We sell flying toys through general retailers and want a palm-sized camera drone that a child can carry in a coat pocket.
We need a design for a foldable mini camera quadcopter, including its removable battery. The hand controller and phone app come from another team.

1. Volume: 200,000 aircraft a year.
2. Folding: by hand, without tools. Folded, with propellers on, it fits a box of 85 x 85 x 40 mm.
3. Open size: at most 130 mm in length and width over the turning propellers, and 40 mm high.
4. Mass: at most 50 g ready to fly, camera and battery included. It carries nothing else.
5. Flight: 0.13 h (about 8 minutes) on a charge, from a 3.7 V nominal battery, at an average draw of 11 W.
6. Reserve: near the end of a charge, level lift of at least 1.15 times its weight.
7. Charging: one hour, from the customer's micro-USB B lead (plug 6.85 x 1.8 mm).
8. Battery: changed by hand, and impossible to push home upside down.
9. Picture and control: live forward view on a phone over Wi-Fi, 2.4 GHz hand control to 50 m, and automatic height hold.
10. Hard landing: 5 N upward on any one foot without damage.
11. Rough opening: 5 N at the rotor, pushing an arm beyond fully open, without damage.
12. Open arms stay open against a sideways push of 2 N at the rotor.
13. Wiring: no wire visible or within reach of small fingers, with the arms open or folded.
14. Propellers: replaceable at home, with a lasting mark that shows which type goes where.
15. Use: dry rooms and calm, dry weather outdoors.

# The design

## What 50 grams and a pocket ask for

The mass budget is 45 g, so each rotor carries 11.25 g on average. The flight needs 11 W x 0.13 h = 1.43 Wh.

The largest handling loads come from people and floors. A 5 N landing is eleven times the weight (5 / 0.44 N). With the foot 19 mm from the fold pivot, it puts 95 N mm into the hinge. Rough opening gives the same moment about the upright axis.

## Folding four rotors into the waist

The rotors stand on a 71 mm square. With 45 mm propellers the span is 71 + 45 = 116 mm. Each arm turns 118° about an upright pivot, the front pair rearward and the rear pair forward.

Folded, a motor pod's inner edge comes to 15.3 mm from the centre line. Shoulders of 16 mm would block it, so the body narrows to 13.3 mm there.

| Choice | Taken | Alternative, and why it loses |
|---|---|---|
| Fold axis | Upright | Lengthwise hinges at the same place. Folded up, the pod reaches 20.4 + 19 + 4.9 = 44 mm, over the 40 mm limit. Folded down, feet 20.4 mm below a hinge 19.2 mm from the centre meet each other |
| Motor | 7 x 16 mm, 3 g | 8 x 20 mm. Scaled by volume it weighs 4.9 g, and four bring the aircraft to 52.6 g |
| Cell | 450 mAh, 10.5 g | 300 mAh gives 1.11 Wh / 11 W = 0.10 h. 600 mAh adds about 3.5 g and cuts the level-lift reserve to about 1.10 |
| Arm | Two halves, split flat | One moulding with an open channel leaves the leads exposed |

The folded hubs are only 13.5 mm apart along each side. The user must therefore turn the blades parallel and keep them so while the arms fold. At 40° across the body they give a package of 76 x 75 x 33 mm.

## Lift left on a tired cell

Each propeller is pressed straight onto its brushed coreless motor, so there is no gearbox to carry. The motor's own bushes are the only bearings. Two propellers turn each way, on opposite diagonals, so their reactions cancel.

I estimate 17 g of thrust per rotor at 3.7 V and 14.5 g at 3.3 V, to be confirmed on a thrust stand. The centre of mass lies about 3 mm behind the rotors' middle, so each rear rotor carries 12.2 g. These limit level climb to 14.5 / 12.2 = 1.19 times the weight.

Hover takes an estimated 0.56 mN m, or 0.61 at the rear, against 0.70 that the motor can give continuously. Full throttle takes 0.86, within the 1.2 peak but only for bursts. The processor limits each motor to 1.9 A and stops all four if one is blocked.

## A beam built round its wires

The upper half of the arm holds the motor sleeve. The lower half is the cup and foot, and closes the wire channel. A sprung loop catches a barb at the pod, and two tenons line up the pivot eyes.

Horns at the root stop the halves sliding on each other, so that they bend as one box. At the lug's edge the detent slits leave two 1 mm side walls and the roof, with a second moment of area of about 20 mm⁴. Landing stress is 5 x 13.9 x 2.6 / 20 = 9 MPa. Polypropylene suits this, as it yields at about 25 MPa. The catch's brief strain of nearly 6% is close to its limit for a single snap, and has to be tested.

## One pivot, two stops and a click

A 3.4 mm hollow post on the lower shell carries the cup's 3.6 mm eye. A 4.2 mm spigot on the upper frame carries the arm's 4.4 mm eye. One 1.7 x 7 mm screw closes each hinge and clamps the body.

The open stop is a wall in the lower shell, touched about 3.5 mm from the pivot. Rough opening puts 95 / 3.5 = 27 N on it.

A ridge on a tongue in the cup's floor drops into a groove when the arm is open or folded. Lifting it 0.5 mm takes about 4.8 N (PP at 1,300 MPa). With 55° flanks and 14° of friction, the hold is 4.8 x tan 69° x 3.85 = 48 N mm, or 2.5 N at the rotor. If the arm first rises by its 0.1 mm of play, this falls to 2.0 N. The folded groove has 42° flanks and lets go more easily. Seated, the tongue is unbent, so it does not creep.

## A battery that refuses to go in upside down

The cell, its protection board and the charger share a welded case, which slides in from the tail. A bevel along one lower edge passes a rail in the bay. Upside down, the case meets that rail at the mouth.

A blade connector with funnels mates as the case goes home. It is rated at 7 A, against an estimated 6 A at full throttle. Bending the latch in the shell's floor down 0.85 mm takes about 8 N (ABS at 2,300 MPa). Over its 55° flank, with 14° of friction, the pull is up to 8 x tan 69° = 21 N, stiff for a child's thumb on a 1.6 mm lip. A 40° flank would need about 11 N; it has to be drawn and measured.

The charger is set to 0.7 A. A setting of 0.25 A would be gentler on the cell, but would take 0.45 Ah / 0.25 A = 1.8 h, about 2 h with the taper. I estimate that the cell takes 80% at the full 0.7 A and the rest at 0.25 A on average: 0.36 / 0.7 + 0.09 / 0.25 = 0.87 h. This needs a 5 V supply of at least 0.7 A; a weaker one takes longer.

A switching charger loses about 0.3 W, where a linear one would put (5 - 3.7) x 0.7 = 0.9 W beside the cell. The cell is ordered for charging at up to 0.9 A, which its maker has to confirm. The charging time and the heat in the closed case have to be tested.

## Picture, radio and hidden leads

The flight board carries the processor, gyro, barometer and motor switches. Foam over the barometer shields it from draughts. A separate board in the nose handles the camera and Wi-Fi, on a converter that holds 3.3 V as the cell sags. The two 2.4 GHz aerials lie at opposite ends, one round the canopy's tail and one across the nose.

Motor leads leave the bottom of the can, rise inside the cup's rib, run through the beam and pass the post inside the arm's root. Forks grip the front pairs. Gates and hooks keep the rear pairs out of the battery bay.

The cup's wall is closed, because cooling slots beside the can's lower end would show the leads. Three slots of 1.7 mm would bare only 3 x 1.7 x 3.8 = 19 mm² of the can's 352 mm² side, or 6%. Motor temperature in the closed cup has to be tested.

## Pieces at 200,000 a year

At this volume every plastic piece is injection moulded, with walls of about 1 mm and draft on the deeper forms, such as the motor sleeve and battery case.

| Piece | Material | What the process asks |
|---|---|---|
| Lower shell | ABS | One slide for camera opening and grille |
| Upper frame | ABS | Windows over the hooks, so no slide |
| Canopy | White ABS | Polished cavity; 0.4 mm slit round the button |
| Tail trim | Grey ABS | Parting along its lower edge |
| Camera surround | ABS | Drawn along the lens axis |
| Arm, motor cup (4 each) | PP | Motor and pivot bores parallel to the draw |
| Propellers A, B (2 each) | PP | Blades mostly 0.8 mm thick, so they fill |
| Battery case, lid | ABS | Windows open to the rim |
| Three circuit boards | FR4 | Reflow soldered |
| Barometer foam | Foam | Die-cut |

Motors, cell, camera, connectors, switch and screws are bought.

## Built on its back

1. Screw the flight board into the upturned canopy, then add the frame with its cemented trim.
2. Close each arm round its motor, drop it on its spigot and plug in its leads.
3. Fit the camera and its board in the lower shell, and connect the harness.
4. Close the shell and drive the four pivot screws.
5. Slide in the battery and press on the propellers.

For service, the battery comes out first. The four pivot screws then release the lower shell, and its looped harness lets it open like a book.

## Check against the brief

| Need | Verdict |
|---|---|
| 1. Volume | Moulding suits it, but cavities and cycle times for 800,000 arms and as many cups have to be worked out; the rate is to be proved in production |
| 2. Folded box | Met with blades parked: 76 x 75 x 33 mm, in 85 x 85 x 40 mm. Folds by hand, with about 2.5 N at the rotor |
| 3. Open size | Met: 116 x 116 x 33 mm, within 130 x 130 x 40 mm |
| 4. Mass | 45 g estimated; to be weighed |
| 5. Flight time | 1.67 Wh / 11 W = 0.15 h to empty; 0.13 h uses 86%. To be tested |
| 6. Reserve | 1.19 estimated; to be tested |
| 7. Charging | Socket met: its mouth is 6.9 x 1.85 mm. Time 0.87 h estimated at 0.7 A; the cell's maker has to confirm the rate, and time and heat are to be tested |
| 8. Battery | Keying met: the rail's 1.45 mm bevel exceeds the 0.75 mm that play and the lid's edge leave free. Drawn by hand against an estimated 21 N at the latch, plus the connector's grip; the latch's flank must be eased, then tested |
| 9. Picture, 50 m, height hold | Provided for; to be tested |
| 10. Landing | Beam at 9 MPa; lugs and posts to be tested |
| 11. Rough opening | 27 N on the stop; to be tested |
| 12. Open hold | 2.0 to 2.5 N estimated, so the margin may be nil; the 1.3 mm tongue has to be thickened, then tested |
| 13. Wiring | Missed in part: with the arms open, leads can be seen through the hinge mouths. These are 4.6 mm high; finger access is to be tested, and the view with the arms folded to be checked |
| 14. Propellers | Mark met: one or two moulded pips on the blades, 0.2 mm high, match those under the lugs. Pressed on; the force to pull them off is to be measured |
| 15. Dry use | Met: dry use needs no seals; the vents and motors are not sealed |

The model below leaves leads in sight at the hinge mouths. Before release these must be screened, so that no lead shows or can be touched with the arms open or folded. The screen must give way to the folding arm, which sweeps the space where the leads show; its form has to be worked out, and free folding then has to be tested.

The remaining trade-offs are the thick blades, which cost some lift, the tail-heavy balance, and full throttle above the motor's lasting torque. The last stays open: the processor needs a time limit for it, worked out from the motor's heating.

design.py (build123d, millimetres) builds the pieces and their assembly, and ends with product, the parts list, where each made piece names the folder of its shop programs. Its other words: bodies: what moves as one, the first standing still; joins: how the copies of a body hold; joints: a tree, each at 0 in the pose drawn; holds_by: the pair that keeps a setting, or hand, or load; stops: copies that meet at the end of a range; followers: pushed along until they touch; cables: drawn only; order: each copy with the way it comes from, and how far; show: about six seconds of the product at work; comes_out: pulls right out; limbs: a latch, tab or flap that bends as part of its piece; yearly: how many are made in a year; spec: the ratings, loads, sizes and flows of such a product; drives: what moves each axis; tools: tool points with their payload; balances: it walks, flies, swims or balances. Part 1 of 2:

FILE: design.py
"""Foldable mini camera quadcopter. The nose points to -y, its left side to +x, and its feet stand on z = 0."""
import functools
import math

from build123d import *


# ---- Mouldings in general
WALL = 1
RIB = 1.2
DRAFT = 1
GAP = 0.1  # between covers

# ---- Axes: four rotors on a square, each on an arm that folds to the waist
PIVOT_X, PIVOT_Y = 19.2, 25.7
ARM_LENGTH = 19
ARM_SWEEP = 31  # of the open arm, away from the waist
FOLD = 118
CORNERS = {"front left": (1, -1), "front right": (-1, -1), "rear left": (1, 1), "rear right": (-1, 1)}
CLOCKWISE, ANTICLOCKWISE = ("front left", "rear right"), ("front right", "rear left")  # seen from above: propellers A and B
BLADE_ANGLES = {"front left": 57, "front right": 134, "rear left": 143, "rear right": 34}

# ---- Body. Outlines give the left half, from nose to tail: x, y, corner radius
BELLY, BILGE, SEAM = 9.4, 11, 20.7
FLOOR = BELLY + WALL
BODY = [(0, -38.4, 70), (10.3, -37.6, 1), (15.3, -31, 1.5), (15.8, -9, 1), (13.3, -5.6, 1.5), (13.3, 6.8, 12), (16, 14.5, 10), (13.6, 36.7, 3), (0, 37.7, 70)]
BROW = 19.3  # the rim overhangs the nose down to here
# Lower shell, level by level: z, inset of the sides, and the three corners of the nose
SHELL_LEVELS = [
    (SEAM, 0, BODY[:3]),
    (BROW, 0.05, BODY[:3]),
    (19, 0.06, [(0, -36.5, 70), (10.6, -35.8, 1), (15.3, -30.2, 1.5)]),
    (13.7, 0.2, [(0, -34.6, 70), (10.2, -34, 1), (15.3, -28.8, 1.5)]),
    (BILGE, 0.3, [(0, -31.4, 70), (9.4, -30.6, 1), (15.3, -27.2, 1.5)]),
    (BELLY, 1.5, [(0, -31.6, 70), (9.4, -30.8, 2.4), (15.3, -27.2, 2.4)]),
]
CHIN = [(-37, 5.9, 4.9), (-30, 6.3, 5.6)]  # y, half width, half height of the ring round the camera
CHIN_FRONT, CHIN_LEAN = -35.6, 16
CHIN_BORE = (4.6, 3.35)
CHEEK = [(9.9, -35.6, 0.6), (11.8, -35.2, 1), (12.8, -33, 1), (12.8, -30, 0.3), (9.6, -30, 0.3)]
CHEEK_FOOT = 12.3
GRILLE_X, GRILLE_SLOT, GRILLE_Z = 6.35, 0.5, (13.6, 18)
GRILLE_PITCH = 1.65  # bars wide enough to fill
VENT_Y, VENT_PITCH, VENT_SIZE = (-20.5, 9), 2.6, (14, 1.2)  # under the camera board and the cell

# ---- Hinge lugs: x, distance from the middle, corner radius
LUGS = {
    -1: [(13.6, 19, 0), (15.9, 19, 0), (23.3, 23, 1.2), (23.3, 27.6, 1.2), (19.7, 30.9, 1.2), (13.6, 30.9, 0)],
    1: [(13, 16.6, 0), (15.9, 16.6, 0), (23.4, 21.9, 1.2), (23.4, 27.7, 1.2), (20.4, 29.9, 1.2), (13, 29.9, 0)],
}
LOWER_LUGS = LUGS | {1: [*LUGS[1][:4], (19.8, 31.2, 1.2), (13, 31.2, 0)]}  # longer at the rear, for a stout open stop
LUG_BOTTOM, MOUTH_BOTTOM, MOUTH_TOP = 17, 18.2, 22.8
LUG_EDGE, LUG_CHAMFER, LUG_TOP, LUG_SLOPE = 23.6, 0.9, 24.6, 5  # the top is measured at the pivot
STOP_POST = 1.3
POST_D, POST_TOP, POST_TIP_D, PIVOT_PLAY = 3.4, 22.2, 2.8, 0.2
SPIGOT_D, SPIGOT_BOTTOM, LEAD_IN = 4.2, 21.7, 0.4  # the frame's spigot carries the arm's upper eye, and takes the post's tip
PIVOT_SEAT, PIVOT_SEAT_D = 24.4, 4
PIVOT_SCREW = (1.7, 7, 3.2, 1.4)  # thread, length, head, head's height
PIVOT_PILOT = 1.35
SMALL_SCREW = (1.4, 4, 2.7, 1.15)
SMALL_PILOT, SMALL_CLEAR, BOSS_D = 1.1, 1.6, 2.9

# ---- Upper frame and tail trim. A crown is: top, y of the top, radius along, radius across
DECK = 24.1
LEDGE, LEDGE_WAIST = 22.5, [(12.3, -5.6, 1.5), (12.3, 4.5, 12)]
WAIST_Y, TAIL_Y = -5.5, 29.9  # the frame's own wall shows between these
LIP_BOTTOM, LIP_Y = 19.9, (-18.5, -12.5)
FRAME_CROWN = (26, 14, 135, 58)
TRIM_CROWN = (27, 14, 135, 70)
TRIM_FOOT_Z, TRIM_FOOT = 24.6, [(0, 2.4, 0), (13, 2.4, 0), (16.1, 13.8, 8), (13.2, 36.4, 3), (0, 37.3, 70)]
TRIM_EDGE_Z, TRIM_EDGE = 25.6, [(0, 2.6, 0), (12.1, 2.6, 0), (15.5, 13.8, 8), (12.8, 36.1, 2.7), (0, 37, 70)]
TRIM_OPENING = [(0, 0, 0), (12.8, 0, 0), (9.9, 13, 0), (9.7, 15.2, 0), (11.5, 18, 2.5), (9.6, 32.3, 2.2), (0, 33.1, 50)]
NOTCH_X, NOTCH_WIDTH, NOTCH_Y, NOTCH_FLOOR = 4.2, 1.8, 34.4, 23.9
TRIM_PEGS, PEG_D, PEG_BOTTOM = [(12.4, 12.5), (11.6, 27)], 1.3, 22.6
PEG_HOLE = 1.4

# ---- Canopy, corner by corner: hem x, y, corner radius; height of the crease; x, y of the top's edge; depth of the step under that edge
CANOPY_CROWN = (29.7, -2.5, 200, 140)
CANOPY = [
    (*BODY[0], 25.1, 0, -36.3, 0.4),
    (*BODY[1], 25, 9.6, -35.8, 0.4),
    (*BODY[2], 25.3, 13.2, -30.9, 0.4),
    (*BODY[3], 26, 13.4, -10, 0.4),
    (*BODY[4], 25.9, 10.6, -5.3, 0.1),
    (12.6, 0.5, 10, 25.8, 9.6, 0.5, 0),
    (9.7, 13.5, 30, 26.7, 7.9, 13.5, 0),
    (8.3, 28, 2.2, 26.1, 6.5, 26.7, 0),
    (0, 28.8, 40, 26.5, 0, 27.4, 0),
]
BUTTON_Y, BUTTON_D, TONGUE_WIDTH, TONGUE_ROOT = 7.7, 7.2, 4.1, 14.3
BUTTON_SLIT = 0.4  # as narrow as a blade of the mould can be
SWITCH_Y = 5.4  # near the pad's free end, so that the tongue bends little
BUTTON_PIN_D, BUTTON_GAP, BUTTON_SWING = 1.3, 0.15, 2.2  # the gap keeps a tall switch from being held down
CANOPY_SCREWS = [(7, -25.8, 22.9), (-7, -25.8, 22.9), (0, 19, 23.7)]  # x, y, seat
SCREW_WELL_D = 3.3
AERIAL_PINS, AERIAL_PIN_FOOT = [(-4, 16.5), (-3.4, 23), (3.4, 23)], 25.9  # they keep the receiver's aerial round the canopy's tail

# ---- Arm, cup and motor, along +x from the pivot
BEAM_WIDTH, BEAM_BOTTOM, ARM_SEAM, BEAM_TOP = 6, 18.3, 20.4, 22.7
BEAM_FLOOR, BEAM_ROOF = BEAM_BOTTOM + WALL, BEAM_TOP - WALL
BEAM_GROOVE, BEAM_GROOVE_SIZE = 5.1, (0.5, 0.15)  # across the top, at the lug's edge
ROOT_D, ROOT_ROOM_D, EYE_D = 6.5, 4.7, 5.5  # the leads pass the post inside the root
HORN_BACK, HORN_FRONT, PILLAR_WIDTH = -0.6, 1, 1.6
TENON_START, TENON_LENGTH, TENON_PRESS, TENON_GAP = 10.8, 2, 0.04, 1.6
POD_D = 9  # a mouldable wall round the motor
POD_TOP, POD_OPENING = 27.7, 5.2
COLLAR_D, COLLAR_HEIGHT = 9.7, 1
CUP_BOTTOM, STEP_D, STEP_BOTTOM, FOOT_D = 7.2, 5, 5, 2.3
SLEEVE_SPINE, CUP_SPINE, LEAD_WAY = (4.7, 4.2), (5.1, 3.4), (4.15, 1.4)  # reach and width of the ribs on the pod's inner side, and of the leads' way in them
CATCH_WIDTH, CATCH_REACH, CATCH_BOTTOM, CATCH_BAR, CATCH_TOP, BARB = 3.6, 5.3, 17.2, 1, 23.4, 0.32  # the loop's legs strain just under 6% as it goes on
DETENT_TIP, DETENT_ROOT, DETENT_WIDTH, DETENT_THICKNESS, DETENT_SWING = 3.3, 10, 3.1, 1.3, 5.5
RIDGE_LENGTH, RIDGE_CREST, RIDGE_DEPTH = 1.1, 0.4, 0.5
OPEN_FLANK, FOLDED_FLANK = 55, 42  # an arm holds harder open than folded
MOTOR_D, MOTOR_LENGTH, SHAFT_D, SHAFT_LENGTH = 7, 16, 0.8, 5
MOTOR_TOP = POD_TOP - WALL
MOTOR_BOTTOM = MOTOR_TOP - MOTOR_LENGTH
MOTOR_LEDGE = MOTOR_BOTTOM - 0.25  # so that a long motor can't keep the catch from closing
MOTOR_PRESS, MOTOR_PLAY, CRUSH_RIBS, CRUSH_RIB_D, CRUSH_RIB_LENGTH = 0.2, 0.12, 6, 0.8, 2.6
CUP_RIB_ANGLES, CUP_RIB_TOP = (50, 145, -145, -50), 19.5

# ---- Propeller: radius, width in plan, rise from trailing to leading edge, thickness
PROP_D, PROP_Z = 45, 30.9
BLADE = [(1, 2.6, 1.6, 1), (3, 3.3, 2, 1), (6, 4.6, 2.2, 0.9), (9, 5.5, 2.2, 0.85), (12, 5.9, 2, 0.8), (15, 5.8, 1.7, 0.8), (18, 5.1, 1.3, 0.8), (20.5, 3.7, 0.8, 0.8), (22, 2, 0.3, 0.6), (PROP_D / 2, 0.8, 0.1, 0.4)]  # as thin as the mould fills
BLADE_CAMBER, TRAILING_EDGE = 0.07, 0.3
PROP_HUB_D, PROP_FOOT_D, PROP_BOTTOM, PROP_TOP, PROP_VENT = 3.5, 2.9, 27.9, 33.2, 0.4
PROP_BORE = SHAFT_D - 0.05
PIP_D, PIP_HEIGHT, PIP_PITCH, PIP_RADIUS = 0.9, 0.2, 1.4, 5

# ---- Boards, camera and battery
PCB = 0.8
FLIGHT_Z = 24.2
FLIGHT_BOARD = [(0, -22.5, 0), (10.2, -22.5, 1), (10.2, -1, 1), (8.2, 13, 1), (0, 13, 0)]
FLIGHT_SCREWS = [(7.9, -2.5), (-7.9, -2.5)]
FLIGHT_RESTS = [(8.8, -21.2), (-8.8, -21.2), (6.9, 11.9), (-6.9, 11.9)]
MOTOR_SOCKETS = {"front left": (7.2, -16.6, 0), "front right": (-7.2, -16.6, 180), "rear left": (4.8, 9.4, 90), "rear right": (-4.8, 9.4, 90)}  # x, y, way out
HARNESS_SOCKET = (0, -18.6, -90)
SOCKET_LENGTH, SOCKET_HEIGHT, SOCKET_PITCH = 4.3, 1.4, 1.2  # JST ACH
SWITCH_SIZE, SWITCH_HEIGHT, SWITCH_TRAVEL = (3, 2.5, 1.2), 1.6, 0.2
BAROMETER, FOAM_SIZE, FOAM_THICKNESS = (6, 2.6), 5, 4
FLIGHT_AERIAL, COAX_D = (-5.5, -21.2), 0.8
BOARD_LEDGE = (2.2, 12, 14.8, 22.6)  # half width, front, back, bottom
WIFI_Z = 13.3
WIFI_BOARD = [(0, -27.3, 0), (6.8, -27.3, 0.6), (6.8, -29.8, 0.6), (11.2, -29.8, 0.6), (13.5, -27.4, 1), (13.5, -12.9, 1), (0, -12.9, 0)]  # two ears carry the nose lights
WIFI_SCREWS, WIFI_REST = [(11, -16.2), (-11, -16.2)], (12.6, -23.4)
WIFI_SEAT = WIFI_Z + PCB
WIFI_SOCKET, FLEX_SOCKET, WIFI_AERIAL = (9.6, -24.9, 90), (0, -17.6, -90), (-11.4, -25.6)
NOSE_LIGHT = (8.6, -28.7)  # behind each grille
AERIAL_NOTCH = (-33, 20.7)  # y and floor, in the two ribs that carry the Wi-Fi aerial over the camera
FLEX_SOCKET_SIZE = (5.6, 16.1, 2)  # 24 ways at 0.5
LENS_Z, CAMERA_Y = 15.6, -29.7  # axis, and front of the module's base
CAMERA_SIZE, CAMERA_BASE, BARREL_D, BARREL_LENGTH, LENS_D = 8, 2.3, 4.2, 4.4, 2.6
SURROUND, SURROUND_FRONT, SURROUND_PLATE = (3.9, 3.1), -35.4, (10.4, 7.4)
CAMERA_RIB, POCKET_END = (4.8, 6), -28.2
PRONG_X, PRONG_TIP = (2.6, 3.8), 18.2
CASE_HALF, CASE_FRONT, CASE_TAIL, CASE_TOP = 11.4, -11, 37.5, 22.3
BAY_PLAY, BAY_ROOF = 0.15, CASE_TOP + 0.2
BAY_HALF = CASE_HALF + BAY_PLAY
CASE_RIM, CASE_FLOOR = CASE_TOP - WALL, FLOOR + WALL  # 9.9 inside, and 20.6 wide at the cell's waist: room for a large cell, and for its swelling
CASE = [(0, CASE_FRONT, 0), (CASE_HALF, CASE_FRONT, 1.4), (CASE_HALF, CASE_TAIL - 0.9, 1.4), (0, CASE_TAIL, 70)]
CASE_INSIDE = [(x and x - 0.05, y - math.copysign(RIB - WALL, y), r) for x, y, r in CASE]  # its walls are 1.05 thick at the sides, 1.2 at the ends
CASE_KEY, KEY_PLAY, CASE_LEAD_IN = 1.7, 0.25, 0.6  # a bevel along one lower edge; upside down, the battery meets the bay's rail at the mouth
CASE_VENTS, CASE_VENT_WIDTH, CASE_VENT_BOTTOM = (-8.3, -5.9, 1.9), 0.9, 13.2  # in front of the charger and its light
LEAD_GATE_Y, LEAD_GATE_Z, LEAD_TOOTH, FENCE_Y = 24, 22.6, 1.5, (18.2, 29.5)  # a fence keeps the rear leads' slack out of the bay
LEAD_HOOKS, HOOK_LENGTH, HOOK_TOP = [(7, 23.2, 90), (6.2, 17, 180)], 2.6, 23.4  # x, y, way
LEAD_FORK, FORK_GAP, FORK_DEPTH = (12.1, -19.5), 0.9, 1.6  # grips the front leads
BAY_RIBS_Y, ROOF_RIBS_Y = (-9.5, 10.5, 17.2, LEAD_GATE_Y, 30.5), (-3.5, 3.5)
LATCH_Y, LATCH_ROOT, LATCH_WIDTH, LATCH_SLIT, LATCH_SWING = -2.2, CASE_FRONT + GAP, 11, 0.7, 6  # its tongue is rooted at the bay's front wall
LATCH_RISE, LATCH_CREST, LATCH_FLANK, LATCH_RAMP = 0.85, 0.4, 55, 32
LATCH_TIP = LATCH_Y + 2
THUMB_NOTCH_Y, THUMB_NOTCH_WIDTH = 30, 16
GRIP_Y, GRIP_WIDTH, GRIP_BOTTOM = 35.6, 12, 8.8
CELL_SIZE, CELL_END, CELL_TERRACE = (20, 35, 9), 31.9, 3  # pouch 902035
CELL_SHOULDER = CELL_END - CELL_SIZE[1] + CELL_TERRACE
CHARGER_Y, CHARGER_Z, CHARGER_SIZE = -6.2, 16.3, (20.3, 9.8)
BULKHEAD_Y, BULKHEAD_NOTCH = -4.2, (4.4, 16.4)  # between board and cell; half width and floor of the tabs' notch
CELL_PADS_X, CELL_PADS_Z = 2.6, 14.8
THERMISTOR_Z = 16.8
THERMISTOR_PADS = [(0, THERMISTOR_Z), (-1.6, 19.1)]  # x, z: the charger's sense input, and its ground
POWER_Z, POWER_PITCH, POWER_BLADE, POWER_SOCKET = 18.8, 4, (0.5, 3.6, 2), (7.6, 3.7, 3.4)
POWER_FUNNEL = (2, 3, 1.2)  # width, height and depth of each slot's mouth
POWER_HEADER_Y, POWER_HEADER = -13, (8, 3.4)
USB_SIZE, USB_MOUTH = (5, 7.5, 2.6), 10.9  # micro-USB B receptacle
LEAD_D = 0.5

ON_FLOOR = (Align.CENTER, Align.CENTER, Align.MIN)


# ---------------------------------------------------------------- Outlines and plain forms
def both(half):
    """A whole outline, anticlockwise, from its left half."""
    left = [p for p in half if p[0] or p[2]]
    return left + [(-p[0], *p[1:]) for p in reversed(left) if p[0]]


def at_corner(points, sx, sy):
    """An outline of the rear left corner, carried over to another corner."""
    return [(sx * x, sy * y, *rest) for x, y, *rest in points][:: sx * sy]


def inset(points, by):
    """An anticlockwise outline, moved inward."""
    moved = []
    for a, b, c in zip(points[-1:] + points, points, points[1:] + points[:1]):
        u, v = (Vector(q[0] - p[0], q[1] - p[1]).normalized() for p, q in ((a, b), (b, c)))
        shift = Vector(-u.Y - v.Y, u.X + v.X) * (by / (1 + u.dot(v)))
        moved.append((b[0] + shift.X, b[1] + shift.Y, b[2] and max(b[2] - math.copysign(1, u.cross(v).Z) * by, 0.3)))
    return moved


def ring(points, heights):
    """A closed wire through an outline's corners, each at its height and rounded by its radius."""
    corners, turns = [Vector(p[0], p[1], z) for p, z in zip(points, heights)], []
    for a, b, c, p in zip(corners[-1:] + corners, corners, corners[1:] + corners[:1], points):
        u, v = (a - b).normalized(), (c - b).normalized()
        half = math.radians(u.get_angle(v)) / 2
        back = min(p[2] / math.tan(half), 0.48 * (a - b).length, 0.48 * (c - b).length)
        turns.append((b + u * back, b + (u + v).normalized() * back * (1 - math.sin(half)) / math.cos(half), b + v * back))
    edges = []
    for p, turn, following in zip(points, turns, turns[1:] + turns[:1]):
        edges += [Edge.make_three_point_arc(*turn)] if p[2] else []
        edges.append(Edge.make_line(turn[2], following[0]))
    return Wire(edges)


def plan(points, z, by=0):
    """The face inside an outline at height z."""
    return Face(ring(inset(points, by), [z] * len(points)))


def tiers(*faces):
    """A solid with straight flanks through level faces."""
    return Solid.make_loft([f.outer_wire() for f in faces], ruled=True)


def prism(points, z0, z1, by=0, draft=0):
    """An outline drawn from z0 to z1, narrowing by the draft."""
    if not draft:
        return Solid.extrude(plan(points, z0, by), (0, 0, z1 - z0))
    return tiers(plan(points, z0, by), plan(points, z1, by + abs(z1 - z0) * math.tan(math.radians(draft))))


def oblong(x0, x1, y0, y1, r=0):
    (x0, x1), (y0, y1) = sorted((x0, x1)), sorted((y0, y1))
    return [(x0, y0, r), (x1, y0, r), (x1, y1, r), (x0, y1, r)]


def rib(x0, x1, y0, y1, z0, z1, draft=0.6):
    """A rib or block with its root at z0."""
    return prism(oblong(x0, x1, y0, y1), z0, z1, draft=draft)


def block(x0, x1, y0, y1, z0, z1):
    return prism(oblong(x0, x1, y0, y1), z0, z1)


def bar(plane, corners, start, end):
    """A section in one of the three main planes, drawn along that plane's normal."""
    section = Wire.make_polygon([plane.offset(start).from_local_coords(corner) for corner in corners])
    return Solid.extrude(Face(section), plane.z_dir * (end - start))


def pin(x, y, d, z0, z1, tip=None):
    """A round boss, pin or hole with its root at z0; without a tip's diameter it takes the draft."""
    tip = tip or d - 2 * abs(z1 - z0) * math.tan(math.radians(DRAFT))
    root = Plane((x, y, z0), z_dir=(0, 0, z1 - z0))
    return Solid.make_cylinder(d / 2, abs(z1 - z0), root) if tip == d else Solid.make_cone(d / 2, tip / 2, abs(z1 - z0), root)


def height(crown, x, y):
    top, middle, along, across = crown
    return top - (y - middle) ** 2 / (2 * along) - x**2 / (2 * across)


def under(crown, drop=0, reach=(21, 42)):
    """All that lies under a crowned top."""
    top, middle, along, across = crown
    wide, long = reach
    net = [[(i * wide, middle + j * long, top - drop - (2 * abs(j) - 1) * long**2 / (2 * along) - (2 * abs(i) - 1) * wide**2 / (2 * across)) for j in (-1, 0, 1)] for i in (-1, 0, 1)]
    return Solid.extrude(Face.make_bezier_surface(net), (0, 0, -40))


def along_arm(u, v, fold=0):
    """A point of the rear left arm: u from its pivot, v toward the waist."""
    a = math.radians(ARM_SWEEP - fold)
    return PIVOT_X + u * math.cos(a) + v * math.sin(a), PIVOT_Y + u * math.sin(a) - v * math.cos(a)


def mouth(sx, sy, top, blunt=False):
    """What an arm sweeps between its lugs, from the open stop to the folded stop, and the way in for its leads. Blunt, it cuts the open stop short on a rear lug and leaves no feather edge."""
    half, post = BEAM_WIDTH / 2, PIVOT_Y - LUGS[sy][0][1] - STOP_POST
    heel, stop, toe = along_arm(0, -half), along_arm(post, half, FOLD), along_arm(0.8, -half)
    relief = [(toe[0], along_arm(11, -half)[1]), toe] if blunt and sy > 0 else []
    corners = [(12, stop[1]), stop, along_arm(11, half, FOLD), along_arm(14, 0, FOLD / 2), along_arm(11, -half), *relief, heel, (12, heel[1])]
    root = ROOT_D + 2 * PIVOT_PLAY
    return prism(at_corner([(*p, 0) for p in corners], sx, sy), MOUTH_BOTTOM, top) + pin(sx * PIVOT_X, sy * PIVOT_Y, root, MOUTH_BOTTOM, top, root)


def detent_ridge(flank=OPEN_FLANK, grow=0):
    """The ridge under the tip of an arm's detent tongue, along +x from the pivot; grown, its groove in the lug."""
    high = BEAM_BOTTOM - MOUTH_BOTTOM + RIDGE_DEPTH
    with BuildPart() as ridge:
        with BuildSketch(Plane.YZ.offset(DETENT_TIP - grow)):
            with Locations((0, BEAM_BOTTOM)):
                Trapezoid(RIDGE_CREST + 2 * high / math.tan(math.radians(flank)), high, flank, rotation=180, align=(Align.CENTER, Align.MIN))
        extrude(amount=RIDGE_LENGTH + 5 * grow)
    return ridge.part


def detent_grooves():
    """In each lower lug, one for the open arm and one for the folded. Seated, the tongue is unbent, so that it can't creep."""
    return [arm_place(corner) * Rot(Z=-sx * sy * fold) * detent_ridge(flank, 0.3) for corner, (sx, sy) in CORNERS.items() for fold, flank in ((0, OPEN_FLANK), (FOLD, FOLDED_FLANK))]


def upper_lug(sx, sy, bottom, grow=0):
    """A lug of the frame: chamfered all round, its top rising toward the body."""
    outline = at_corner(LUGS[sy], sx, sy)
    with BuildPart() as lug:
        loft([plan(outline, bottom, -grow), plan(outline, LUG_EDGE + grow, -grow), plan(outline, LUG_EDGE + grow + 2, 1.4 * LUG_CHAMFER - grow)], ruled=True)
        slope = math.radians(LUG_SLOPE)
        split(bisect_by=Plane((sx * PIVOT_X, 0, LUG_TOP + grow), z_dir=(sx * math.sin(slope), 0, math.cos(slope))), keep=Keep.BOTTOM)
    return lug.part


# ---------------------------------------------------------------- Lower shell
@functools.cache
def shell_form(wall=0):
    """The lower shell's outside, or with a wall the room inside it."""
    if not wall:
        return tiers(*(plan(both(nose + BODY[3:]), z, by) for z, by, nose in SHELL_LEVELS))
    rim, _, face, cheek, bilge, belly = ((z, by, both(nose + BODY[3:])) for z, by, nose in SHELL_LEVELS)
    lift = wall * math.tan(math.pi / 8)
    stiffened = lambda outline: [(x, y + 0.3 * wall * (y < -32), r) for x, y, r in outline]  # behind the grille
    return tiers(
        plan(rim[2], SEAM + 1, wall - 0.02), plan(rim[2], BROW + 1.1 * wall, wall + 0.02), plan(stiffened(face[2]), face[0] + 1.1 * wall, wall + face[1]),
        plan(stiffened(cheek[2]), cheek[0] + lift, wall + cheek[1]), plan(bilge[2], BILGE + lift, wall + bilge[1]), plan(belly[2], BELLY + wall, lift + belly[1]))


def oval(y, half_width, half_height):
    """An oval across the camera's axis."""
    return Face(Wire.make_ellipse(half_width, half_height, Plane((0, y, LENS_Z), x_dir=(1, 0, 0), z_dir=(0, -1, 0))))


def chin_face(offset=0):
    lean = math.radians(CHIN_LEAN)
    return Plane((0, CHIN_FRONT + offset, LENS_Z), z_dir=(0, -math.cos(lean), -math.sin(lean)))


def key_bevel(size, y0=CASE_FRONT - 1, y1=60):
    """What lies outside a bevel along the battery's lower right edge."""
    return bar(Plane.ZX, [(FLOOR - 1, -CASE_HALF - 2), (FLOOR - 1, size + 1 - CASE_HALF), (FLOOR + size + 2, -CASE_HALF - 2)], y0, y1)


def bay_opening(top, front=TAIL_Y):
    return block(-BAY_HALF, BAY_HALF, front, 60, FLOOR, top) - key_bevel(CASE_KEY - KEY_PLAY)


def latch_bump(grow=0):
    """The ridge on the battery latch: an easy ramp toward the tail, a steep flank that holds. Grown, its notch in the case."""
    foot, top, front, back = FLOOR - GAP, FLOOR + LATCH_RISE + grow, LATCH_Y - grow, LATCH_Y + LATCH_CREST + grow
    flank, ramp = ((top - foot) / math.tan(math.radians(angle)) for angle in (LATCH_FLANK, LATCH_RAMP))
    half = LATCH_WIDTH / 2 - 1 + 10 * grow
    return bar(Plane.YZ, [(front - flank, foot), (back + ramp, foot), (back, top), (front, top)], -half, half)


def make_lower_shell():
    with BuildPart() as chin:
        loft([oval(*row) for row in CHIN], ruled=True)
        split(bisect_by=chin_face(), keep=Keep.BOTTOM)
        split(bisect_by=Plane.XY.offset(BROW + 0.3), keep=Keep.BOTTOM)
    with BuildPart() as fittings:
        # front wall of the battery bay, and the rail that keys its mouth
        add(rib(-17, 17, CASE_FRONT - RIB, CASE_FRONT + 0.02, BELLY, 15))
        add(key_bevel(CASE_KEY - KEY_PLAY, TAIL_Y) & block(-20, 0, 0, 60, BELLY, FLOOR + CASE_KEY - GAP))
        for sx in (1, -1):
            # side guides of the bay
            for y in BAY_RIBS_Y:
                add(rib(sx * (BAY_HALF - 0.1), sx * 17, y - RIB / 2, y + RIB / 2, BELLY, MOUTH_BOTTOM))
            # pocket of the camera surround: a rib in front, a cheek with a lead-in at the side, a seat below
            (inner, outer), side, face = CAMERA_RIB, SURROUND_PLATE[0] / 2, CAMERA_Y - WALL + 0.04
            pocket = [(inner, -38), (outer, -38), (outer, face - 0.3), (side + RIB, face), (side + RIB, POCKET_END), (side + LEAD_IN, POCKET_END), (side, POCKET_END - 0.7), (side, face), (inner, face)]
            add(prism(at_corner([(*p, 0) for p in pocket], sx, 1), BELLY, 18.5, draft=0.6))
            add(rib(sx * (CAMERA_SIZE / 2 + GAP), sx * (side + 0.5), face - 1, POCKET_END - 0.7, BELLY, LENS_Z - SURROUND_PLATE[1] / 2))
            # front rests of the camera board
            add(rib(sx * WIFI_REST[0], sx * 17, WIFI_REST[1] - RIB / 2, WIFI_REST[1] + RIB / 2, BELLY, WIFI_Z))
        add(shell_form(WALL / 2), mode=Mode.INTERSECT)
    with BuildPart() as shell:
        add(shell_form())
        add(chin.part)
        for sx in (1, -1):
            cheek = at_corner(CHEEK, sx, 1)
            loft([plan(cheek, BROW + 0.3), plan(cheek, CHEEK_FOOT + 0.5, 0.15), plan(cheek, CHEEK_FOOT, 0.55)], ruled=True)
        for sx, sy in CORNERS.values():
            add(prism(at_corner(LOWER_LUGS[sy], sx, sy), SEAM, LUG_BOTTOM, draft=DRAFT))
        add(shell_form(WALL), mode=Mode.SUBTRACT)
        add(fittings.part)
        # hinges: mouth, hollow post, the detent's grooves, and the propeller's mark
        for corner, (sx, sy) in CORNERS.items():
            x, y = sx * PIVOT_X, sy * PIVOT_Y
            add(mouth(sx, sy, MOUTH_TOP), mode=Mode.SUBTRACT)
            add(pin(x, y, POST_D, MOUTH_BOTTOM, SPIGOT_BOTTOM, POST_D - 0.1))
            add(pin(x, y, POST_D - 0.1, SPIGOT_BOTTOM, POST_TOP, POST_TIP_D))
            add(pin(x, y, PIVOT_PILOT + 0.06, POST_TOP, LUG_BOTTOM, PIVOT_PILOT - 0.06), mode=Mode.SUBTRACT)
            for k in range(1 if corner in CLOCKWISE else 2):
                add(pin(x + sx * POST_D / 2, y - sy * (k + 1) * PIP_PITCH, PIP_D, LUG_BOTTOM, LUG_BOTTOM - PIP_HEIGHT, PIP_D - 0.2))
        add(detent_grooves(), mode=Mode.SUBTRACT)
        for sx in (1, -1):
            # a tooth closes the gate in the frame's fence, and grips the rear leads there
            add(rib(sx * BAY_HALF, sx * (BAY_HALF + LEAD_TOOTH), LEAD_GATE_Y - LEAD_TOOTH / 2, LEAD_GATE_Y + LEAD_TOOTH / 2, FLOOR, LEAD_GATE_Z))
            # notched rests of the Wi-Fi aerial
            y, z = AERIAL_NOTCH
            add(rib(sx * (CAMERA_RIB[0] + 0.1), sx * (CAMERA_RIB[1] - 0.1), y - 1.4, y + 1.4, 18.5, z + 1))
        add(bar(Plane.YZ, [(y - LEAD_D / 2, z), (y + LEAD_D / 2, z), (y + LEAD_D, z + 1), (y - LEAD_D, z + 1)], -7, 7), mode=Mode.SUBTRACT)
        # bosses of the camera board
        for x, y in WIFI_SCREWS:
            add(pin(x, y, BOSS_D + 0.2, FLOOR, WIFI_Z))
            add(pin(x, y, SMALL_PILOT + 0.04, WIFI_Z, BELLY, SMALL_PILOT - 0.04), mode=Mode.SUBTRACT)
        # nose: camera opening and grille
        loft([oval(-39, CHIN_BORE[0] + 0.1, CHIN_BORE[1] + 0.1), oval(CAMERA_Y - WALL, *CHIN_BORE)], ruled=True, mode=Mode.SUBTRACT)
        for x in (sx * (GRILLE_X + k * GRILLE_PITCH) for sx in (1, -1) for k in range(3)):
            add(block(x - GRILLE_SLOT / 2, x + GRILLE_SLOT / 2, -38, -31, *GRILLE_Z), mode=Mode.SUBTRACT)
        # battery bay: opening, thumb notch and latch
        add(bay_opening(SEAM), mode=Mode.SUBTRACT)
        add(prism(oblong(-THUMB_NOTCH_WIDTH / 2, THUMB_NOTCH_WIDTH / 2, THUMB_NOTCH_Y, 48, 3), BELLY, FLOOR), mode=Mode.SUBTRACT)
        with BuildSketch(Plane.XY.offset(BELLY)):
            with Locations((0, LATCH_ROOT)):
                Rectangle(LATCH_WIDTH + 2 * LATCH_SLIT, LATCH_TIP + LATCH_SLIT - LATCH_ROOT, align=(Align.CENTER, Align.MIN))
                Rectangle(LATCH_WIDTH, LATCH_TIP - LATCH_ROOT, align=(Align.CENTER, Align.MIN), mode=Mode.SUBTRACT)
            with Locations(*((0, y) for y in VENT_Y)), GridLocations(0, VENT_PITCH, 1, 4):
                SlotOverall(*VENT_SIZE)
        extrude(amount=WALL, mode=Mode.SUBTRACT)
        add(latch_bump())
    return shell.part


# ---------------------------------------------------------------- Upper frame, trim and canopy
@functools.cache
def frame_top(drop=0):
    """All that lies under the frame's top: flat in front, crowned toward the tail."""
    return under(FRAME_CROWN, drop, (21, 25)).fuse(block(-20, 20, -42, 7.5, 0, DECK - drop))


@functools.cache
def frame_form(wall=0):
    """The frame's outside, or with a wall the room under it. Fore and aft it steps in, under the skirts of canopy and trim."""
    body, ledge = both(BODY), both(BODY[:4] + LEDGE_WAIST + BODY[6:])
    bottom, lift, step = LIP_BOTTOM - bool(wall), wall * 0.3, WALL + GAP
    with BuildPart() as form:
        loft([plan(body, bottom, wall - 0.02), plan(body, LEDGE - lift, wall + 0.03), plan(ledge, DECK - lift, wall + 0.1), plan(ledge, 27, wall + 0.4)], ruled=True)
        add(block(-20, 20, WAIST_Y + wall, TAIL_Y - wall, 0, 30), mode=Mode.INTERSECT)
        add(prism(body, bottom, 27, step + wall, 2) & block(-20, 20, -40, WAIST_Y + wall, 0, 30))
        add(prism(body, bottom, 27, step + wall, 3) & block(-20, 20, TAIL_Y - wall, 40, 0, 30))
        add(frame_top(wall), mode=Mode.INTERSECT)
    return form.part


def board_window():
    return inset(both(FLIGHT_BOARD), -0.4)


def peg_holes():
    return [pin(sx * x, y, PEG_HOLE, 27, PEG_BOTTOM - 0.2, PEG_HOLE) for sx in (1, -1) for x, y in TRIM_PEGS]


def lead_hooks():
    """Where each hook under the frame's roof stands, its finger along +x."""
    return [Pos(sx * x, y) * Rot(Z=90 + sx * (way - 90)) for sx in (1, -1) for x, y, way in LEAD_HOOKS]


def hook_windows():
    """Over each hook's finger, for the steel that forms it."""
    return [place * block(0, HOOK_LENGTH, -RIB / 2, RIB / 2, HOOK_TOP, 28) for place in lead_hooks()]


def make_upper_frame():
    with BuildPart() as fittings:
        for sx in (1, -1):
            # ribs that keep the battery down
            for y in ROOF_RIBS_Y:
                add(rib(sx * 9, sx * 14, y - RIB / 2, y + RIB / 2, 27, BAY_ROOF))
            add(rib(sx * 7.5, sx * (7.5 + RIB), 27, 38, 27, BAY_ROOF))
            for x, y in TRIM_PEGS:
                add(pin(sx * x, y, PEG_HOLE + 2 * WALL + 0.1, 27, PEG_BOTTOM - 0.2))
        for x, y, seat in CANOPY_SCREWS:
            add(pin(x, y, SCREW_WELL_D + 2 * WALL + 0.1, 27, seat))
        add([place * block(-RIB, 0, -RIB / 2, RIB / 2, BAY_ROOF, 27) for place in lead_hooks()])
        add(frame_form(WALL / 2), mode=Mode.INTERSECT)
    with BuildPart() as fences:
        for sx in (1, -1):
            add(rib(sx * (BAY_HALF - 0.02), sx * (BAY_HALF + WALL + 0.05), *FENCE_Y, 24.5, MOUTH_BOTTOM + GAP))
            add(rib(sx * 10, sx * 14, LEAD_GATE_Y - LEAD_TOOTH / 2 - GAP, LEAD_GATE_Y + LEAD_TOOTH / 2 + GAP, MOUTH_BOTTOM, LEAD_GATE_Z + LEAD_D, 1.2), mode=Mode.SUBTRACT)
        add(frame_top(WALL / 2), mode=Mode.INTERSECT)
    with BuildPart() as lugs:
        for sx, sy in CORNERS.values():
            add(upper_lug(sx, sy, SEAM))
        add(prism(both(TRIM_FOOT), DECK - WALL, 27, -2 * GAP) - frame_top(), mode=Mode.SUBTRACT)  # room for the trim; under it the rear lugs run on into the roof
    with BuildPart() as frame:
        add(frame_form())
        add(lugs.part)
        add(frame_form(WALL), mode=Mode.SUBTRACT)
        for y0, y1 in ((-40, LIP_Y[0]), (LIP_Y[1], 40)):  # between these the side walls go on down as lips
            add(block(-20, 20, y0, y1, LIP_BOTTOM, SEAM), mode=Mode.SUBTRACT)
        add(fittings.part)
        add(prism(board_window(), CASE_TOP, 27), mode=Mode.SUBTRACT)
        add(bay_opening(BAY_ROOF, CASE_FRONT), mode=Mode.SUBTRACT)
        for sx, sy in CORNERS.values():
            x, y = sx * PIVOT_X, sy * PIVOT_Y
            add(mouth(sx, sy, MOUTH_TOP, blunt=True), mode=Mode.SUBTRACT)
            add(pin(x, y, SPIGOT_D, MOUTH_TOP, SPIGOT_BOTTOM))
            add(pin(x, y, POST_D - 0.05, SPIGOT_BOTTOM, POST_TOP, POST_TIP_D + 0.05), mode=Mode.SUBTRACT)
            add(pin(x, y, PIVOT_SCREW[0] + 0.2, POST_TOP, PIVOT_SEAT, PIVOT_SCREW[0] + 0.2), mode=Mode.SUBTRACT)
            add(pin(x, y, PIVOT_SEAT_D, PIVOT_SEAT, 26, PIVOT_SEAT_D + 1), mode=Mode.SUBTRACT)
        # the rear leads pass a gate in the fence, and two hooks carry them over the battery
        add(fences.part)
        add(hook_windows(), mode=Mode.SUBTRACT)
        finger = [(0, BAY_ROOF), (HOOK_LENGTH, BAY_ROOF), (HOOK_LENGTH, HOOK_TOP + 0.3), (HOOK_LENGTH - 0.6, HOOK_TOP + 0.3), (HOOK_LENGTH - 0.8, HOOK_TOP), (0, HOOK_TOP)]
        add([place * bar(Plane.XZ, finger, -RIB / 2, RIB / 2) for place in lead_hooks()])
        for sx in (1, -1):
            # a fork grips the front leads
            (x, y), roof = LEAD_FORK, DECK - WALL
            for x0, x1 in ((x - FORK_GAP / 2 - WALL, x - FORK_GAP / 2), (x + FORK_GAP / 2, x + FORK_GAP / 2 + RIB)):
                add(rib(sx * x0, sx * x1, y - WALL / 2, y + WALL / 2, roof, roof - FORK_DEPTH))
            # prongs over and behind the camera, with a lead-in
            back, top = CAMERA_Y + CAMERA_BASE, LENS_Z + CAMERA_SIZE / 2
            add(rib(sx * PRONG_X[0], sx * PRONG_X[1], CAMERA_Y + 0.5, back + 1.8, roof, PRONG_TIP))
            add(bar(Plane.YZ, [(CAMERA_Y, top), (CAMERA_Y, PRONG_TIP), (back + 0.7, PRONG_TIP), (back + 0.02, PRONG_TIP + 0.8), (back, top)], 0, sx * 5), mode=Mode.SUBTRACT)
        add(peg_holes(), mode=Mode.SUBTRACT)
        # a ledge under the flight board's rear edge takes a hard press on the button
        half, front, back, bottom = BOARD_LEDGE
        add(block(-half, half, front, back, bottom, FLIGHT_Z - GAP))
        add(block(-half, half, max(y for _, y, _ in board_window()), back, bottom, FRAME_CROWN[0] - WALL / 2))
        add(block(-RIB / 2, RIB / 2, back, CANOPY_SCREWS[-1][1] - SCREW_WELL_D / 2, CANOPY_SCREWS[-1][2], FRAME_CROWN[0] - WALL / 2))
        # wells for the canopy's bosses
        for x, y, seat in CANOPY_SCREWS:
            add(pin(x, y, SCREW_WELL_D, 27, seat + WALL), mode=Mode.SUBTRACT)
            add(pin(x, y, SMALL_CLEAR, seat + WALL, seat, SMALL_CLEAR), mode=Mode.SUBTRACT)
    return frame.part


def trim_room(grow=0):
    """The room under the trim: it lies on the frame's crown, and has a skirt round the tail."""
    return under(FRAME_CROWN, -grow, (26, 32)) - (block(-30, 30, TAIL_Y + GAP + grow, 50, -30, 30) - prism(both(BODY), SEAM - 1, 27, WALL - grow, 3))


def make_tail_trim():
    foot, edge = both(TRIM_FOOT), both(TRIM_EDGE)
    with BuildPart() as trim:
        loft([plan(foot, SEAM, -0.4), plan(foot, TRIM_FOOT_Z), plan(edge, TRIM_EDGE_Z), plan(edge, 27.2, 0.9)], ruled=True)
        add(under(TRIM_CROWN, 0, (20, 24.5)), mode=Mode.INTERSECT)
        add(trim_room(), mode=Mode.SUBTRACT)
        add(prism(both(TRIM_OPENING), 22, 28), mode=Mode.SUBTRACT)
        add(bay_opening(BAY_ROOF), mode=Mode.SUBTRACT)
        # two notches and a groove set off the tab on the tail
        for sx in (1, -1):
            add(block(sx * (NOTCH_X - NOTCH_WIDTH / 2), sx * (NOTCH_X + NOTCH_WIDTH / 2), NOTCH_Y, 39, NOTCH_FLOOR, 27), mode=Mode.SUBTRACT)
        add(block(-NOTCH_X, NOTCH_X, NOTCH_Y, NOTCH_Y + 0.4, height(TRIM_CROWN, 0, NOTCH_Y) - 0.35, 27), mode=Mode.SUBTRACT)
        for x, y in ((sx * x, y) for sx in (1, -1) for x, y in TRIM_PEGS):
            add(pin(x, y, PEG_D, height(TRIM_CROWN, x, y) - 0.5, PEG_BOTTOM + 0.3, PEG_D))
            add(pin(x, y, PEG_D, PEG_BOTTOM + 0.3, PEG_BOTTOM, PEG_D - 0.4))
    return trim.part


@functools.cache
def canopy_form(wall=0):
    """The canopy's outside: skirt, shoulder, step and crowned top. With a wall, the room under it."""
    corners = both(CANOPY)
    hem = [c[:3] for c in corners]
    edge = [(math.copysign(c[4], c[0]), c[5], c[2] * 0.8) for c in corners]
    tops = [height(CANOPY_CROWN, x, y) for x, y, _ in edge]
    step = [tuple(a + 0.8 * (b - a) for a, b in zip(p, q)) for p, q in zip(hem, edge)]
    steps = [c[3] + 0.8 * (top - c[3]) - c[6] for c, top in zip(corners, tops)]
    above = [(p[0] + (q[0] - p[0]) * (top + 0.3 - z) / (top - z), p[1] + (q[1] - p[1]) * (top + 0.3 - z) / (top - z), q[2]) for p, q, z, top in zip(step, edge, steps, tops)]
    rings = [
        ring(inset(hem, wall), [SEAM - bool(wall)] * len(hem)),
        ring(inset(hem, wall + 0.2), [c[3] - 0.4 * wall for c in corners]),
        ring(inset(step, 0.7 * wall), [z - 0.65 * wall for z in steps]),
        ring(inset(above, 0.7 * wall), [z + 0.3 - 0.65 * wall for z in tops]),
        ring(inset(above, 0.7 * wall + 0.2), [32] * len(hem)),
    ]
    return Solid.make_loft(rings, ruled=True) & under(CANOPY_CROWN, wall)


def button_outline(grow):
    """Pad and tongue of the power button."""
    with BuildSketch(Plane.XY.offset(27.7)) as outline:
        with Locations((0, BUTTON_Y)):
            Circle(BUTTON_D / 2 + grow)
            Rectangle(TONGUE_WIDTH + 2 * grow, TONGUE_ROOT - BUTTON_Y, align=(Align.CENTER, Align.MIN))
    return outline.sketch


def make_canopy():
    board_top = FLIGHT_Z + PCB
    with BuildPart() as fittings:
        for x, y, seat in CANOPY_SCREWS:
            add(pin(x, y, BOSS_D + 0.2, 30, seat + WALL))
        for x, y in FLIGHT_SCREWS:
            add(pin(x, y, BOSS_D + 0.2, 30, board_top))
        for x, y in FLIGHT_RESTS:
            add(pin(x, y, 1.3, 30, board_top))
        for x, y in AERIAL_PINS:
            add(pin(x, y, 1.3, 30, AERIAL_PIN_FOOT + GAP))
        add(pin(0, SWITCH_Y, BUTTON_PIN_D + 0.1, 30, board_top + SWITCH_HEIGHT + BUTTON_GAP))
        add(canopy_form(WALL / 2), mode=Mode.INTERSECT)
    with BuildPart() as canopy:
        add(canopy_form())
        add(canopy_form(WALL), mode=Mode.SUBTRACT)
        add(frame_top() & block(-20, 20, WAIST_Y - GAP, 40, 0, 30), mode=Mode.SUBTRACT)  # behind the shoulders the hem stands on the frame
        for sx in (1, -1):
            add(upper_lug(sx, -1, SEAM - 1, GAP), mode=Mode.SUBTRACT)
        extrude(button_outline(BUTTON_SLIT) - button_outline(0), amount=3, mode=Mode.SUBTRACT)
        add(fittings.part)
        for x, y, foot in [(x, y, seat + WALL) for x, y, seat in CANOPY_SCREWS] + [(x, y, board_top) for x, y in FLIGHT_SCREWS]:
            add(pin(x, y, SMALL_PILOT, foot, height(CANOPY_CROWN, x, y) - 0.6, SMALL_PILOT), mode=Mode.SUBTRACT)
    return canopy.part


def make_camera_surround():
    plate, wide, high = CAMERA_Y - WALL, SURROUND_PLATE[0] / 2, SURROUND_PLATE[1] / 2
    with BuildPart() as surround:
        add(block(-wide, wide, plate, CAMERA_Y + 1.6, LENS_Z - high, LENS_Z + high))
        chamfer(surround.edges().filter_by(Axis.X).group_by(Axis.Y)[0].sort_by(Axis.Z)[0], 0.7)  # lies on the slope of the nose
        loft([oval(y, SURROUND[0] * k, SURROUND[1] * k) for y, k in ((plate, 1.04), (-33.8, 1), (-34.6, 0.93), (-35.1, 0.78), (SURROUND_FRONT, 0.55))], ruled=True)
        add(block(-CAMERA_SIZE / 2 - GAP, CAMERA_SIZE / 2 + GAP, CAMERA_Y, CAMERA_Y + 2, 0, 30), mode=Mode.SUBTRACT)
        with BuildSketch(Plane.XY.offset(LENS_Z)):
            seat, bore = CAMERA_Y - BARREL_LENGTH - GAP, BARREL_D / 2 + 0.05
            Polygon((0, CAMERA_Y), (0, SURROUND_FRONT), (LENS_D / 2 + 0.3, SURROUND_FRONT), (LENS_D / 2 - 0.2, seat), (bore, seat), (bore + 0.08, CAMERA_Y), align=None)
        revolve(axis=Axis((0, 0, LENS_Z), (0, 1, 0)), mode=Mode.SUBTRACT)
    return surround.part


# ---------------------------------------------------------------- Arm, cup and propeller
def beam_plan(z):
    with BuildSketch(Plane.XY.offset(z)) as beam:
        Circle(ROOT_D / 2)
        Rectangle(ARM_LENGTH, BEAM_WIDTH, align=(Align.MIN, Align.CENTER))
    return beam.sketch


def lead_channel(z0, z1, end):
    """The leads' way along the beam and round the post."""
    inner = BEAM_WIDTH / 2 - WALL
    return block(0, end, -inner, inner, z0, z1) + pin(0, 0, ROOT_ROOM_D, z0, z1, ROOT_ROOM_D)


def behind_horns(back=-ROOT_D):
    """Above the seam, the root's walls belong to the cup: its two horns hook behind the arm's walls, so that the halves can't slide on each other in a landing."""
    return bar(Plane.XZ, [(back, ARM_SEAM), (HORN_FRONT, ARM_SEAM), (HORN_FRONT - 0.2, BEAM_ROOF), (back, BEAM_ROOF)], -ROOT_D, ROOT_D)


def collar(z):
    """The ring at the pod's seam, open where the catch lies."""
    with BuildSketch(Plane.XY.offset(z)) as band:
        with Locations((ARM_LENGTH, 0)):
            Circle(COLLAR_D / 2)
            Rectangle(POD_D, CATCH_WIDTH + 2 * WALL + (2 * GAP if z < ARM_SEAM else -WALL), align=(Align.MIN, Align.CENTER), mode=Mode.SUBTRACT)
    return band.sketch


def sleeve_bore():
    """The motor's seat in the arm: a lead-in, a drafted bore, and under the lip crush ribs that grip the can."""
    bore, foot = (MOTOR_D + MOTOR_PLAY) / 2, MOTOR_TOP - CRUSH_RIB_LENGTH
    with BuildPart() as seat:
        with BuildSketch(Plane.XZ.move(Pos(ARM_LENGTH, 0))):
            Polygon((0, ARM_SEAM), (bore + 0.2, ARM_SEAM), (bore + 0.07, ARM_SEAM + 0.4), (bore, MOTOR_TOP), (0, MOTOR_TOP), align=None)
        revolve(axis=Axis((ARM_LENGTH, 0), (0, 0, 1)))
        with Locations((ARM_LENGTH, 0)), PolarLocations((MOTOR_D - MOTOR_PRESS + CRUSH_RIB_D) / 2, CRUSH_RIBS, 180 / CRUSH_RIBS):
            add(pin(0, 0, CRUSH_RIB_D, MOTOR_TOP, foot, CRUSH_RIB_D) + pin(0, 0, CRUSH_RIB_D, foot, foot - 0.8, 0.2), mode=Mode.SUBTRACT)
    return seat.part


def make_arm():
    pod, spine, eye = ARM_LENGTH, ARM_LENGTH - SLEEVE_SPINE[0], SPIGOT_D + PIVOT_PLAY
    with BuildPart() as catch:
        # two guard ribs go on below the seam as a loop, which springs over the barb on the cup
        with BuildSketch(Plane.XZ.move(Pos(pod, 0))):
            Polygon((3, CATCH_BOTTOM), (CATCH_REACH + 0.2, CATCH_BOTTOM), (CATCH_REACH + 0.2, ARM_SEAM + COLLAR_HEIGHT), (3.9, CATCH_TOP), (3, CATCH_TOP), align=None)
        extrude(amount=CATCH_WIDTH / 2 + WALL, both=True)
        add(pin(pod, 0, 2 * CATCH_REACH + 0.14, CATCH_BOTTOM, CATCH_TOP), mode=Mode.INTERSECT)
        add(block(pod, pod + 7, -CATCH_WIDTH / 2, CATCH_WIDTH / 2, CATCH_BOTTOM + CATCH_BAR, CATCH_TOP), mode=Mode.SUBTRACT)
        add(pin(pod, 0, POD_D + GAP + 0.07, CATCH_BOTTOM, ARM_SEAM, POD_D + GAP), mode=Mode.SUBTRACT)
    with BuildPart() as arm:
        extrude(beam_plan(ARM_SEAM), amount=BEAM_TOP - ARM_SEAM)
        chamfer(arm.edges().group_by(Axis.Z)[-1], 0.2)
        add(lead_channel(ARM_SEAM, BEAM_ROOF, pod - CUP_SPINE[0] - GAP), mode=Mode.SUBTRACT)
        add(behind_horns(), mode=Mode.SUBTRACT)
        add(block(BEAM_GROOVE, BEAM_GROOVE + BEAM_GROOVE_SIZE[0], -BEAM_WIDTH, BEAM_WIDTH, BEAM_TOP - BEAM_GROOVE_SIZE[1], BEAM_TOP), mode=Mode.SUBTRACT)
        # motor sleeve
        add(pin(pod, 0, POD_D, ARM_SEAM, POD_TOP, POD_D - 0.15))
        chamfer(arm.edges().group_by(Axis.Z)[-1], 0.2)
        add(prism(oblong(spine, pod, -SLEEVE_SPINE[1] / 2, SLEEVE_SPINE[1] / 2, 0.4), BEAM_ROOF, POD_TOP, draft=DRAFT))
        extrude(collar(ARM_SEAM), amount=COLLAR_HEIGHT)
        add(catch.part)
        add(sleeve_bore(), mode=Mode.SUBTRACT)
        add(pin(pod, 0, POD_OPENING, MOTOR_TOP, POD_TOP, POD_OPENING + 0.3), mode=Mode.SUBTRACT)
        add(block(spine - WALL, pod, -LEAD_WAY[1] / 2, LEAD_WAY[1] / 2, ARM_SEAM, BEAM_ROOF), mode=Mode.SUBTRACT)
        # eye for the frame's spigot, with a lead-in
        add(pin(0, 0, eye, BEAM_ROOF, BEAM_TOP, eye), mode=Mode.SUBTRACT)
        add(pin(0, 0, eye, BEAM_TOP - LEAD_IN, BEAM_TOP, eye + 1.5 * LEAD_IN), mode=Mode.SUBTRACT)
    return arm.part

def cup_room(grow=0):
    """The room in the cup: the motor's bore, a ledge that takes the push when a propeller goes on, and the hollow step under it."""
    bore, ledge = (MOTOR_D + MOTOR_PLAY) / 2 + grow, MOTOR_D / 2 - 0.4 + grow
    with BuildPart() as room:
        with BuildSketch(Plane.XZ.move(Pos(ARM_LENGTH, 0))):
            Polygon((0, ARM_SEAM), (0, STEP_BOTTOM + WALL), (STEP_D / 2 - WALL - 0.2, STEP_BOTTOM + WALL), (STEP_D / 2 - WALL, CUP_BOTTOM + WALL), (ledge - 0.05, CUP_BOTTOM + WALL), (ledge, MOTOR_LEDGE),
                    (bore, MOTOR_LEDGE), (bore + 0.095, ARM_SEAM - 0.3), (bore + 0.2, ARM_SEAM), align=None)
        revolve(axis=Axis((ARM_LENGTH, 0), (0, 0, 1)))
    return room.part


def make_motor_cup():
    inner, pod, spine, floor = BEAM_WIDTH / 2 - WALL, ARM_LENGTH, ARM_LENGTH - CUP_SPINE[0], BEAM_BOTTOM + DETENT_THICKNESS
    with BuildPart() as barb:
        with BuildSketch(Plane.XZ.move(Pos(pod, 0))):
            foot, tip = CATCH_BOTTOM + CATCH_BAR + GAP, (POD_D + GAP) / 2 + BARB
            Polygon((4, foot), (tip, foot), (tip, foot + 0.5), (POD_D / 2 - 0.05, ARM_SEAM - GAP), (4, ARM_SEAM - GAP), align=None)
        revolve(axis=Axis((pod, 0), (0, 0, 1)))
        add(block(pod, pod + 7, -CATCH_WIDTH / 2 + GAP, CATCH_WIDTH / 2 - GAP, 0, 30), mode=Mode.INTERSECT)
    with BuildPart() as horns:
        add(pin(0, 0, ROOT_D, ARM_SEAM, BEAM_ROOF, ROOT_D))
        add(behind_horns(HORN_BACK), mode=Mode.INTERSECT)
    with BuildPart() as pillar:
        add(pin(0, 0, ROOT_D, BEAM_FLOOR, BEAM_ROOF, ROOT_D))
        add(block(-ROOT_D, -ROOT_ROOM_D / 2, -PILLAR_WIDTH / 2, PILLAR_WIDTH / 2, BEAM_FLOOR, BEAM_ROOF), mode=Mode.INTERSECT)
    with BuildPart() as cup:
        extrude(beam_plan(BEAM_BOTTOM), amount=ARM_SEAM - BEAM_BOTTOM)
        chamfer(cup.edges().group_by(Axis.Z)[0], 0.2)
        # cup, step and foot
        with BuildSketch(Plane.XZ.move(Pos(pod, 0))) as profile:
            Polygon((0, 0), (FOOT_D / 2 - 0.05, 0), (FOOT_D / 2 + 0.05, STEP_BOTTOM), (STEP_D / 2 - 0.1, STEP_BOTTOM), (STEP_D / 2 + 0.1, CUP_BOTTOM), (POD_D / 2 - 0.12, CUP_BOTTOM), (POD_D / 2, ARM_SEAM), (0, ARM_SEAM), align=None)
            for z, radius in ((0, 1), (STEP_BOTTOM, 0.7), (CUP_BOTTOM, 0.6)):
                fillet(profile.vertices().filter_by(lambda v: abs(v.Y - z) < 1e-6).sort_by(Axis.X)[-1], radius)
        revolve(axis=Axis((pod, 0), (0, 0, 1)))
        add(prism(oblong(spine, pod - 2.1, -CUP_SPINE[1] / 2, CUP_SPINE[1] / 2, 1.3), floor, CUP_BOTTOM + 0.1, draft=0.6))
        extrude(collar(ARM_SEAM - COLLAR_HEIGHT), amount=COLLAR_HEIGHT)
        add(barb.part)
        # root and channel: the leads leave between a horn and the pillar, toward the body
        add(horns.part)
        add(lead_channel(floor, BEAM_ROOF, spine - GAP), mode=Mode.SUBTRACT)
        add(lead_channel(BEAM_FLOOR, floor, DETENT_TIP), mode=Mode.SUBTRACT)
        add(block(-ROOT_D, HORN_BACK, -ROOT_D, ROOT_D, BEAM_FLOOR, ARM_SEAM), mode=Mode.SUBTRACT)
        add(pillar.part)
        # two tenons press in between the arm's walls, and line up the eyes
        tight, top = inner + TENON_PRESS, BEAM_ROOF - GAP
        for side in (1, -1):
            tenon = [(TENON_GAP / 2, floor), (tight, floor), (tight, top - LEAD_IN), (tight - 0.3, top), (TENON_GAP / 2, top)]
            add(bar(Plane.YZ, [(side * v, z) for v, z in tenon], TENON_START, TENON_START + TENON_LENGTH))
        add(block(spine - WALL, pod, -LEAD_WAY[1] / 2, LEAD_WAY[1] / 2, floor, ARM_SEAM), mode=Mode.SUBTRACT)
        add(prism(oblong(pod - LEAD_WAY[0] - GAP, pod, -LEAD_WAY[1] / 2 - 0.05, LEAD_WAY[1] / 2 + 0.05, 0.45), ARM_SEAM, CUP_BOTTOM + WALL + 0.05, draft=0.55), mode=Mode.SUBTRACT)
        add(cup_room(), mode=Mode.SUBTRACT)
        # crush ribs centre the cup on the can, so that the catch has no play
        with Locations(*(Pos(pod, 0) * Rot(Z=a) * Pos((MOTOR_D - MOTOR_PRESS + CRUSH_RIB_D) / 2, 0) for a in CUP_RIB_ANGLES)):
            add(pin(0, 0, CRUSH_RIB_D, MOTOR_LEDGE, CUP_RIB_TOP, CRUSH_RIB_D - 0.18) + pin(0, 0, CRUSH_RIB_D - 0.18, CUP_RIB_TOP, CUP_RIB_TOP + 0.5, 0.2))
        # eye for the post, with a lead-in, and the detent: a tongue of the floor with a ridge under its tip
        with BuildSketch(Plane.XY.offset(BEAM_BOTTOM)):
            Rectangle(DETENT_ROOT, 2 * inner, align=(Align.MIN, Align.CENTER))
            Circle(EYE_D / 2, mode=Mode.SUBTRACT)
            Circle((POST_D + PIVOT_PLAY) / 2)
            with Locations((DETENT_TIP, 0)):
                Rectangle(DETENT_ROOT, DETENT_WIDTH, align=(Align.MIN, Align.CENTER), mode=Mode.SUBTRACT)
        extrude(amount=DETENT_THICKNESS, mode=Mode.SUBTRACT)
        add(pin(0, 0, POST_D + PIVOT_PLAY, BEAM_BOTTOM + LEAD_IN, BEAM_BOTTOM, POST_D + PIVOT_PLAY + 1.5 * LEAD_IN), mode=Mode.SUBTRACT)
        add(detent_ridge())
    return cup.part


def blade_curve(r, width, rise, thickness, side):
    """From the round leading edge to the thin trailing edge of a blade along +x that turns clockwise, seen from above: side is 1 for its back, -1 for its face, 0 for the cambered middle line."""
    arch = BLADE_CAMBER * width
    poles = [(0, 0, 0), (0, 1.2 * arch, 0.62 * thickness), (0.9, 1.4 * arch, 0.68 * thickness), (1, 0, TRAILING_EDGE / 2)]
    return Edge.make_bezier(*((r, (share - 0.5) * width, (0.5 - share) * rise + camber + side * half) for share, camber, half in poles))


def blade_section(*row):
    back, face = blade_curve(*row, 1), blade_curve(*row, -1)
    return Face(Wire([back, Edge.make_line(back @ 1, face @ 1), face]))
